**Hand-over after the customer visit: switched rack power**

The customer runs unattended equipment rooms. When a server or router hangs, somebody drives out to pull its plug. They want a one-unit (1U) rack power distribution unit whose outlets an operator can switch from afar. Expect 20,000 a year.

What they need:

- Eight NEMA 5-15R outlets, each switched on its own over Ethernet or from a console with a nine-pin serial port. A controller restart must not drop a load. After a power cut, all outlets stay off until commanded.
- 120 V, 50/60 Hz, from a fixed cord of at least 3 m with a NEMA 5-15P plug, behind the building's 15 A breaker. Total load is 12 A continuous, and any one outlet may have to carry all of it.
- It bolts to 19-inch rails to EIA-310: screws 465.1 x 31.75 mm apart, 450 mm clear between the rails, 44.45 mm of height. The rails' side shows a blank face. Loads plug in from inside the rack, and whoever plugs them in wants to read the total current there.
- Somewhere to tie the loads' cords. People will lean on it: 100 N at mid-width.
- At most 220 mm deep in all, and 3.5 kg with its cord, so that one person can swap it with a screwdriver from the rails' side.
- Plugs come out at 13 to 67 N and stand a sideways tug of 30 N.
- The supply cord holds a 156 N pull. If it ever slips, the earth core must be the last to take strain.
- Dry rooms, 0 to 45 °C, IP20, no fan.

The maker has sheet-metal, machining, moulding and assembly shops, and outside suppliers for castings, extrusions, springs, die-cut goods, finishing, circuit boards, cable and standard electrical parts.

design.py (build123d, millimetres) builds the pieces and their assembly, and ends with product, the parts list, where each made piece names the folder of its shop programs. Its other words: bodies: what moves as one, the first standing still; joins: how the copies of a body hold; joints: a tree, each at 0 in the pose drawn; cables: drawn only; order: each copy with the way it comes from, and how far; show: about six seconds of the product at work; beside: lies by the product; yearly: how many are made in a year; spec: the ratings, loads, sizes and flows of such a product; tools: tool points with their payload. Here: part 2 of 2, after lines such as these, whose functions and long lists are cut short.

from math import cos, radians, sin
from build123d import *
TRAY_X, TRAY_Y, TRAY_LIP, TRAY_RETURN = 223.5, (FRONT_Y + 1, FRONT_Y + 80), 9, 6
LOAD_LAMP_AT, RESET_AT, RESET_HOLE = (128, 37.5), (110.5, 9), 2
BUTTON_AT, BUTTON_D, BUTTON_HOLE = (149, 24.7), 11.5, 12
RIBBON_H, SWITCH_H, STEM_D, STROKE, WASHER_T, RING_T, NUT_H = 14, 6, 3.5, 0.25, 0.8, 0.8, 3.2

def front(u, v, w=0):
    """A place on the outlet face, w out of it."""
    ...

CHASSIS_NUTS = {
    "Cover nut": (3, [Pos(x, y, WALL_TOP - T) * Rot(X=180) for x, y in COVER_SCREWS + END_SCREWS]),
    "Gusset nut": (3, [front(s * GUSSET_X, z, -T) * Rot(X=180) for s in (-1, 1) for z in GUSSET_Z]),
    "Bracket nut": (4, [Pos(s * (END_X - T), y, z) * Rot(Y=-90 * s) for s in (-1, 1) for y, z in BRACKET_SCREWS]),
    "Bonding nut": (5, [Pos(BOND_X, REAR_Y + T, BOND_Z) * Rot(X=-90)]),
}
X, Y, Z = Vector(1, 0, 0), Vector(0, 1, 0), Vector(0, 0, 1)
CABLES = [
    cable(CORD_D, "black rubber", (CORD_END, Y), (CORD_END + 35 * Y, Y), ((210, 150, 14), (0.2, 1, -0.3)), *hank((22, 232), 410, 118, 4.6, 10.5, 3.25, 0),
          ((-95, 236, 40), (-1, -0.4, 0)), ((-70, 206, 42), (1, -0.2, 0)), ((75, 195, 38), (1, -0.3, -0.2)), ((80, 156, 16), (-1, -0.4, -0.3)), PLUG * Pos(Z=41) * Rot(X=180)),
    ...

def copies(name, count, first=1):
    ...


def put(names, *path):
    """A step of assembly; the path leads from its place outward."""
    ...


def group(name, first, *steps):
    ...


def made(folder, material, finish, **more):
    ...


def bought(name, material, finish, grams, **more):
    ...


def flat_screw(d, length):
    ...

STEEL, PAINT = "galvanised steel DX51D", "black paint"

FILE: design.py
PLUG_NAME, SUPPLY_NAME = "NEMA mains plug 5-15P, 3.66 m cord SJT 14/3, 15 A", "open frame power supply 100-240 V AC to 5 V, 2 A, 10 W"
RJ45, RJ12 = "RJ45 jack, upright, 10/100 with magnetics and two LEDs", "RJ12 jack 6P6C, upright"

DIGITS, SWITCH = "two-digit seven-segment LED display, 10 mm, green", "tactile switch 6 x 6 x 6, surface mount, 1.6 N"
PUSH_ON, SERIAL_CABLE = "insulated push-on terminal 6.3 x 0.8, 1.5-2.5 mm2", "serial cable, RJ12 plug to nine-pin D socket"
TAP = "insulated push-on tap 6.3 x 0.8 for a through wire of 1.5-2.5 mm2, 15 A"
HEADER, SOCKET = "pin header, male 2x4, 2 mm pitch", "pin header, female 2x4, 2 mm pitch"
ON_RELAY_BOARD = copies("Outlet lamp", 8) + copies("Relay", 8) + copies("Inlet tab", 2) + ["Current transformer-1", "Ribbon connector-1"]
NETWORK_JACK, SERIAL_JACK = ["Network jack-1", "Network jack contacts-1", "Network jack lamps-1"], ["Serial jack-1", "Serial jack contacts-1"]
CLINCHED = copies("Short standoff", 8) + copies("Standoff", 4) + ["Earth stud-1"], copies("Standoff", 3, 5) + copies("Long standoff", 4)
NUTS = {f"{name}-{k}": place for name, (_, places) in CHASSIS_NUTS.items() for k, place in enumerate(places, 1)}
TRAY_NUTS = {"Left": copies("Tray nut", 2), "Right": copies("Tray nut", 2, 3)}
EIGHT = range(1, 9)
TERMINALS = dict(zip(copies("Push-on terminal", 10) + copies("Tap terminal", 16), copies("Line contact", 8) + copies("Inlet tab", 2) + copies("Neutral contact", 8) + copies("Earth contact", 8)))

product = {
    "name": "1U switched rack PDU",
    "yearly": 20000,
    "pieces": {
        "Chassis": made("chassis", STEEL, PAINT, inside="zinc steel"),
        "Cover": made("cover", STEEL, PAINT),
        "Rack bracket": made("rack_bracket", "steel DC01", PAINT),
        "Cord tray": made("cord_tray", "steel DC01", PAINT),
        "Left gusset": made("left_gusset", "steel DC01", PAINT),
        "Right gusset": made("right_gusset", "steel DC01", PAINT),
        "Overlay": made("overlay", "PC", "#202022 plastic"),
        "Liner": made("liner", "PC V0", "black plastic"),
        "Rating label": made("rating_label", "PET", "#b4b4b0 plastic"),
        "Hazard label": made("hazard_label", "PET", "white plastic"),
        "Warranty label": made("warranty_label", "PET", "white plastic"),
        "Code label": made("code_label", "PET", "white plastic"),
        "Outlet body": made("outlet_body", "PC V0", "black plastic"),
        "Outlet back": made("outlet_back", "PC V0", "black plastic"),
        "Line contact": made("blade_contact", "brass C260", "brass", flexible=True),
        "Neutral contact": made("blade_contact", "brass C260", "brass", flexible=True),
        "Earth contact": made("earth_contact", "brass C260", "brass", flexible=True),
        "Display button": made("display_button", "PC-ABS V0", "#8a8a84 plastic"),
        "Relay board": made("relay_board", "FR4", "green circuit board"),
        "Display board": made("display_board", "FR4", "green circuit board"),
        "Controller board": made("controller_board", "FR4", "green circuit board"),
        "Cover screw": flat_screw(3, 5), "Tray screw": flat_screw(3, 5), "Bracket screw": flat_screw(4, 6),
        "Gusset screw": {"bought": "ISO7045 M3x6", "finish": "blackened steel"},
        "Display screw": {"bought": "ISO7045 M3x6"}, "Controller screw": {"bought": "ISO7045 M3x6"}, "Board screw": {"bought": "ISO7045 M3x6"},
        "Bonding screw": {"bought": "ISO7045 M5x8", "finish": "zinc steel"},
        **{name: {"bought": f"CLINCH M{d}"} for name, (d, _) in CHASSIS_NUTS.items()}, "Tray nut": {"bought": "CLINCH M3", "finish": "blackened steel"},
        "Bonding washer": bought("toothed washer DIN 6797 A M5", "spring steel", "zinc steel", 0.3),
        "Earth washer": bought("toothed washer DIN 6797 A M4", "spring steel", "zinc steel", 0.2),
        "Earth stud": {"bought": "STUD M4x12"}, "Earth nut": {"bought": "ISO4032 M4"},
        "Earth ring terminal": bought("crimp ring terminal M4, 1.5-2.5 mm2", "copper, tinned", "tin", 0.8),
        "Short standoff": {"bought": "STANDOFF M3x5"}, "Standoff": {"bought": "STANDOFF M3x8"}, "Long standoff": {"bought": "STANDOFF M3x16"},
        "Push-on terminal": bought(PUSH_ON, "brass", "tin", 0.8), "Push-on sleeve": bought(PUSH_ON, "pa6", "#9db8d8 plastic", 0.3),
        "Tap terminal": bought(TAP, "brass", "tin", 1.2), "Tap housing": bought(TAP, "pa6", "#e8c820 plastic", 0.7),
        "Inlet tab": bought("PCB tab terminal 6.3 x 0.8, upright, 20 A", "brass", "tin", 0.5),
        "Current transformer": bought("current transformer 15 A, 1000:1, PCB mount", "ferrite and copper wire", "black plastic", 16),
        "Relay": bought("power relay 16 A, 5 V coil, PCB mount, 29 x 12.7 x 15.7", "pbt", "black plastic", 14),
        "Outlet lamp": bought("LED 3 mm green, right-angle", "epoxy", "#3fae3f plastic", 0.1),
        "Load lamp": bought("LED 3 mm green and orange, common anode, on spacer", "epoxy", "#9fd030 plastic", 0.2),
        "Readout": bought(DIGITS, "epoxy", "#55554c plastic", 2.5), "Readout LED segments": bought(DIGITS, "epoxy", "#b8e030 plastic", 0.1),
        "Switch body": bought(SWITCH, "pa6", "black plastic", 0.25), "Switch stem": bought(SWITCH, "pom", "black plastic", 0.05),
        "Network jack": bought(RJ45, "pbt", "black plastic", 5), "Network jack contacts": bought(RJ45, "phosphor bronze", "gold", 0.06),
        "Network jack lamps": bought(RJ45, "epoxy", "#9fd030 plastic", 0.004),
        "Serial jack": bought(RJ12, "pbt", "black plastic", 3), "Serial jack contacts": bought(RJ12, "phosphor bronze", "gold", 0.045),
        "Ribbon connector": bought("box header 2 x 5, 2.54 mm, with IDC ribbon socket", "pbt", "black plastic", 2.5),
        "Stacking header": bought(HEADER, "pbt", "black plastic", 0.1), "Stacking pin": bought(HEADER, "brass", "gold", 0.012),
        "Stacking socket": bought(SOCKET, "pbt", "black plastic", 0.15), "Stacking sleeve": bought(SOCKET, "phosphor bronze", "gold", 0.04),
        "Supply board": bought(SUPPLY_NAME, "circuit board", "green circuit board", 6.7),
        "Supply wound parts": bought(SUPPLY_NAME, "ferrite and copper wire", "yellow tape", 14),
        "Supply capacitors": bought(SUPPLY_NAME, "aluminium, sleeved", "black sleeve", 5.6),
        "Supply connectors": bought(SUPPLY_NAME, "nylon", "white nylon", 2),
        "Strain relief": bought("strain relief bushing, hole 15.9 x 14.3, round cord 9.2", "pa6", "black plastic", 3),
        "Mains plug": bought(PLUG_NAME, "pvc", "black plastic", 20), "Mains plug pins": bought(PLUG_NAME, "brass", "nickel", 7),
        "Serial cable socket": bought(SERIAL_CABLE, "pvc", "#d8cdb0 plastic", 25), "Serial cable plug": bought("RJ12 plug 6P6C", "PC", "clear", 1),  # comes crimped on that cable
    },
    "bodies": {"case": ["Chassis-1"], "button": ["Switch stem-1", "Display button-1"], "reset": ["Switch stem-2"]},
    "joins": [
        *[[name, "Chassis-1", "press"] for name in [*CLINCHED[0], *CLINCHED[1], *NUTS]],  # clinched: the sheet flows into a groove in each shank
        *[[name, f"{side} gusset-1", "press"] for side, names in TRAY_NUTS.items() for name in names],  # clinched too
        *[[name, "Chassis-1", "glue"] for name in ("Overlay-1", "Liner-1")],
        *[[f"{name} label-1", "Cover-1", "glue"] for name in ("Rating", "Hazard", "Warranty")],
        *[[name, "Rating label-1", "glue"] for name in copies("Code label", 2)],
        *[[name, "Chassis-1", "snap"] for name in copies("Outlet back", 8) + ["Strain relief-1"]],
        *[[f"Outlet back-{k}", f"Outlet body-{k}", "weld"] for k in EIGHT],  # ultrasonic, down onto the contacts
        *[[terminal, tab, "press"] for terminal, tab in TERMINALS.items()],  # sprung, with a dimple in the tab's hole
        *[[name, "Relay board-1", "solder"] for name in ON_RELAY_BOARD],
        *[[name, "Display board-1", "solder"] for name in ["Readout-1", "Load lamp-1", "Stacking header-1"] + copies("Switch body", 2)],
        *[[name, "Controller board-1", "solder"] for name in ("Network jack-1", "Serial jack-1", "Stacking socket-1", "Ribbon connector-2")],
    ],
    # The switch's dome returns each stem. The button only lies on its stem, shut in by the wall; both move as one body
    "joints": [{"name": name, "type": "slide", "on": "case", "moves": name, "at": list(front(*at).position), "axis": [0, -1, 0], "range": [0, STROKE]}
               for name, at in (("button", BUTTON_AT), ("reset", RESET_AT))],
    "cables": CABLES,

    "order": [
        {"put": ["Chassis-1"]},  # nuts, standoffs and stud are clinched before the powder coat, and masked; listed after it
        *[put(name, 3 * at.z_axis.direction, (-at.position.X / 10, -at.position.Y / 3, 0), 50 * Z) for name, at in NUTS.items()],
        put(CLINCHED[0], -20 * Z), put(CLINCHED[1], 20 * Y), put("Liner-1", 50 * Z),
        group("display", "Display board-1", put(["Readout-1", "Readout LED segments-1"], 15 * Y), put("Load lamp-1", 15 * Y),
              *[put([f"Switch body-{k}", f"Switch stem-{k}"], 15 * Y) for k in (1, 2)], put(["Stacking header-1"] + copies("Stacking pin", 8), -10 * Y), put("Display button-1", 15 * Y)),
        put("@display", -15 * Y, 50 * Z), put(copies("Display screw", 3), -10 * Y, 50 * Z),
        group("controller", "Controller board-1", put(NETWORK_JACK, 20 * Y), put(SERIAL_JACK, 20 * Y), put(["Stacking socket-1"] + copies("Stacking sleeve", 8), 20 * Y), put("Ribbon connector-2", -20 * Y)),
        put("@controller", -20 * Y, 50 * Z), put(copies("Controller screw", 4), -20 * Y, 50 * Z), put("Overlay-1", 10 * Y),
        group("relays", "Relay board-1", put(ON_RELAY_BOARD, 30 * Z)), put("@relays", -4 * Y, 9 * Z, -9 * Y, 40 * Z),
        put(["Supply board-1", "Supply wound parts-1", "Supply capacitors-1", "Supply connectors-1"], 50 * Z), put(copies("Board screw", 12), 50 * Z),
        *[step for k in EIGHT for step in (
            group(f"outlet {k}", f"Outlet body-{k}", put([f"{pole} contact-{k}" for pole in ("Line", "Neutral", "Earth")], -25 * Y), put(f"Outlet back-{k}", -25 * Y)),
            put(f"@outlet {k}", 35 * Y))],
        put("Strain relief-1", 20 * Y),  # closed round the cord, whose cores go in first
        *[put(f"Earth {name}-{k}", 50 * Z) for k in (1, 2) for name in ("washer", "ring terminal", "nut")],
        *[put([f"Tap terminal-{k}", f"Tap housing-{k}"], -8.3 * Y, 30 * Z) for k in range(1, 17)],  # closed on their wires first
        *[put([f"Push-on terminal-{k}", f"Push-on sleeve-{k}"], -9 * Y, 20 * Z) for k in EIGHT],
        *[put([f"Push-on terminal-{k}", f"Push-on sleeve-{k}"], 40 * Z) for k in (9, 10)],
        put("Cover-1", 50 * Z), put(copies("Cover screw", 9), 10 * Z), put("Bonding washer-1", -10 * Y), put("Bonding screw-1", -15 * Y),
        put(["Rating label-1", "Hazard label-1", "Warranty label-1"], 10 * Z), put(copies("Code label", 2), 10 * Z),
        *[step for k, way in enumerate((-X, X)) for step in (put(f"Rack bracket-{k + 1}", 25 * way), put(copies("Bracket screw", 4, 4 * k + 1), 30 * way))],
        *[group(side, f"{side} gusset-1", put(names, 10 * Z)) for side, names in TRAY_NUTS.items()],
        *[step for k, side in enumerate(("Right", "Left")) for step in (put(f"@{side}", 30 * Y), put(copies("Gusset screw", 2, 2 * k + 1), 90 * Y))],
        put("Cord tray-1", 8 * Y, -20 * Z), put(copies("Tray screw", 4), -10 * Z),
        put(["Mains plug-1", "Mains plug pins-1"], 50 * Z), put(["Serial cable socket-1", "Serial cable plug-1"], 50 * Z),
    ],
    "beside": ["Serial cable socket-1", "Serial cable plug-1"],
    "show": [{"light": True, "seconds": 2}, {"move": {"button": STROKE}, "seconds": 1}, {"move": {"button": 0}, "seconds": 1},
             {"move": {"reset": STROKE}, "seconds": 1}, {"move": {"reset": 0}, "seconds": 1}],
    "spec": {
        "volts": 120, "watts": 1440, "ip": 20,  # passed on to the outlets, behind the building's breaker; it takes about 6 W itself
        "grams": 2600,
        "mates": [["Rack bracket-1", "rack 19 1U"], ["Network jack-1", "RJ45 jack"]],
        "swap": {"pull": [0, -1, 0], "grip": "Rack bracket-1", "tools": True},
        "amps": {name: 12 for name in ("Tap terminal-1", "Line contact-1", "Neutral contact-1", "Inlet tab-1")},
        "live": {name: 120 for name in copies("Line contact", 8) + copies("Neutral contact", 8) + copies("Inlet tab", 2)},
        # the cord's proof pull (the stock bushing is sold for 150 N), the tightest plug, a cord tugged sideways, and a hand on the tray
        "loads": [{"on": "Strain relief-1", "newtons": 156, "way": [0, 1, 0]}, {"on": "Outlet body-4", "newtons": 67, "way": [0, 1, 0]},
                  {"on": "Outlet body-4", "newtons": 30, "way": [1, 0, 0]},
                  {"on": "Cord tray-1", "newtons": 100, "way": [0, 0, -1], "at": [0, TRAY_Y[1] - TRAY_RETURN / 2, TRAY_LIP]}],
    },
}
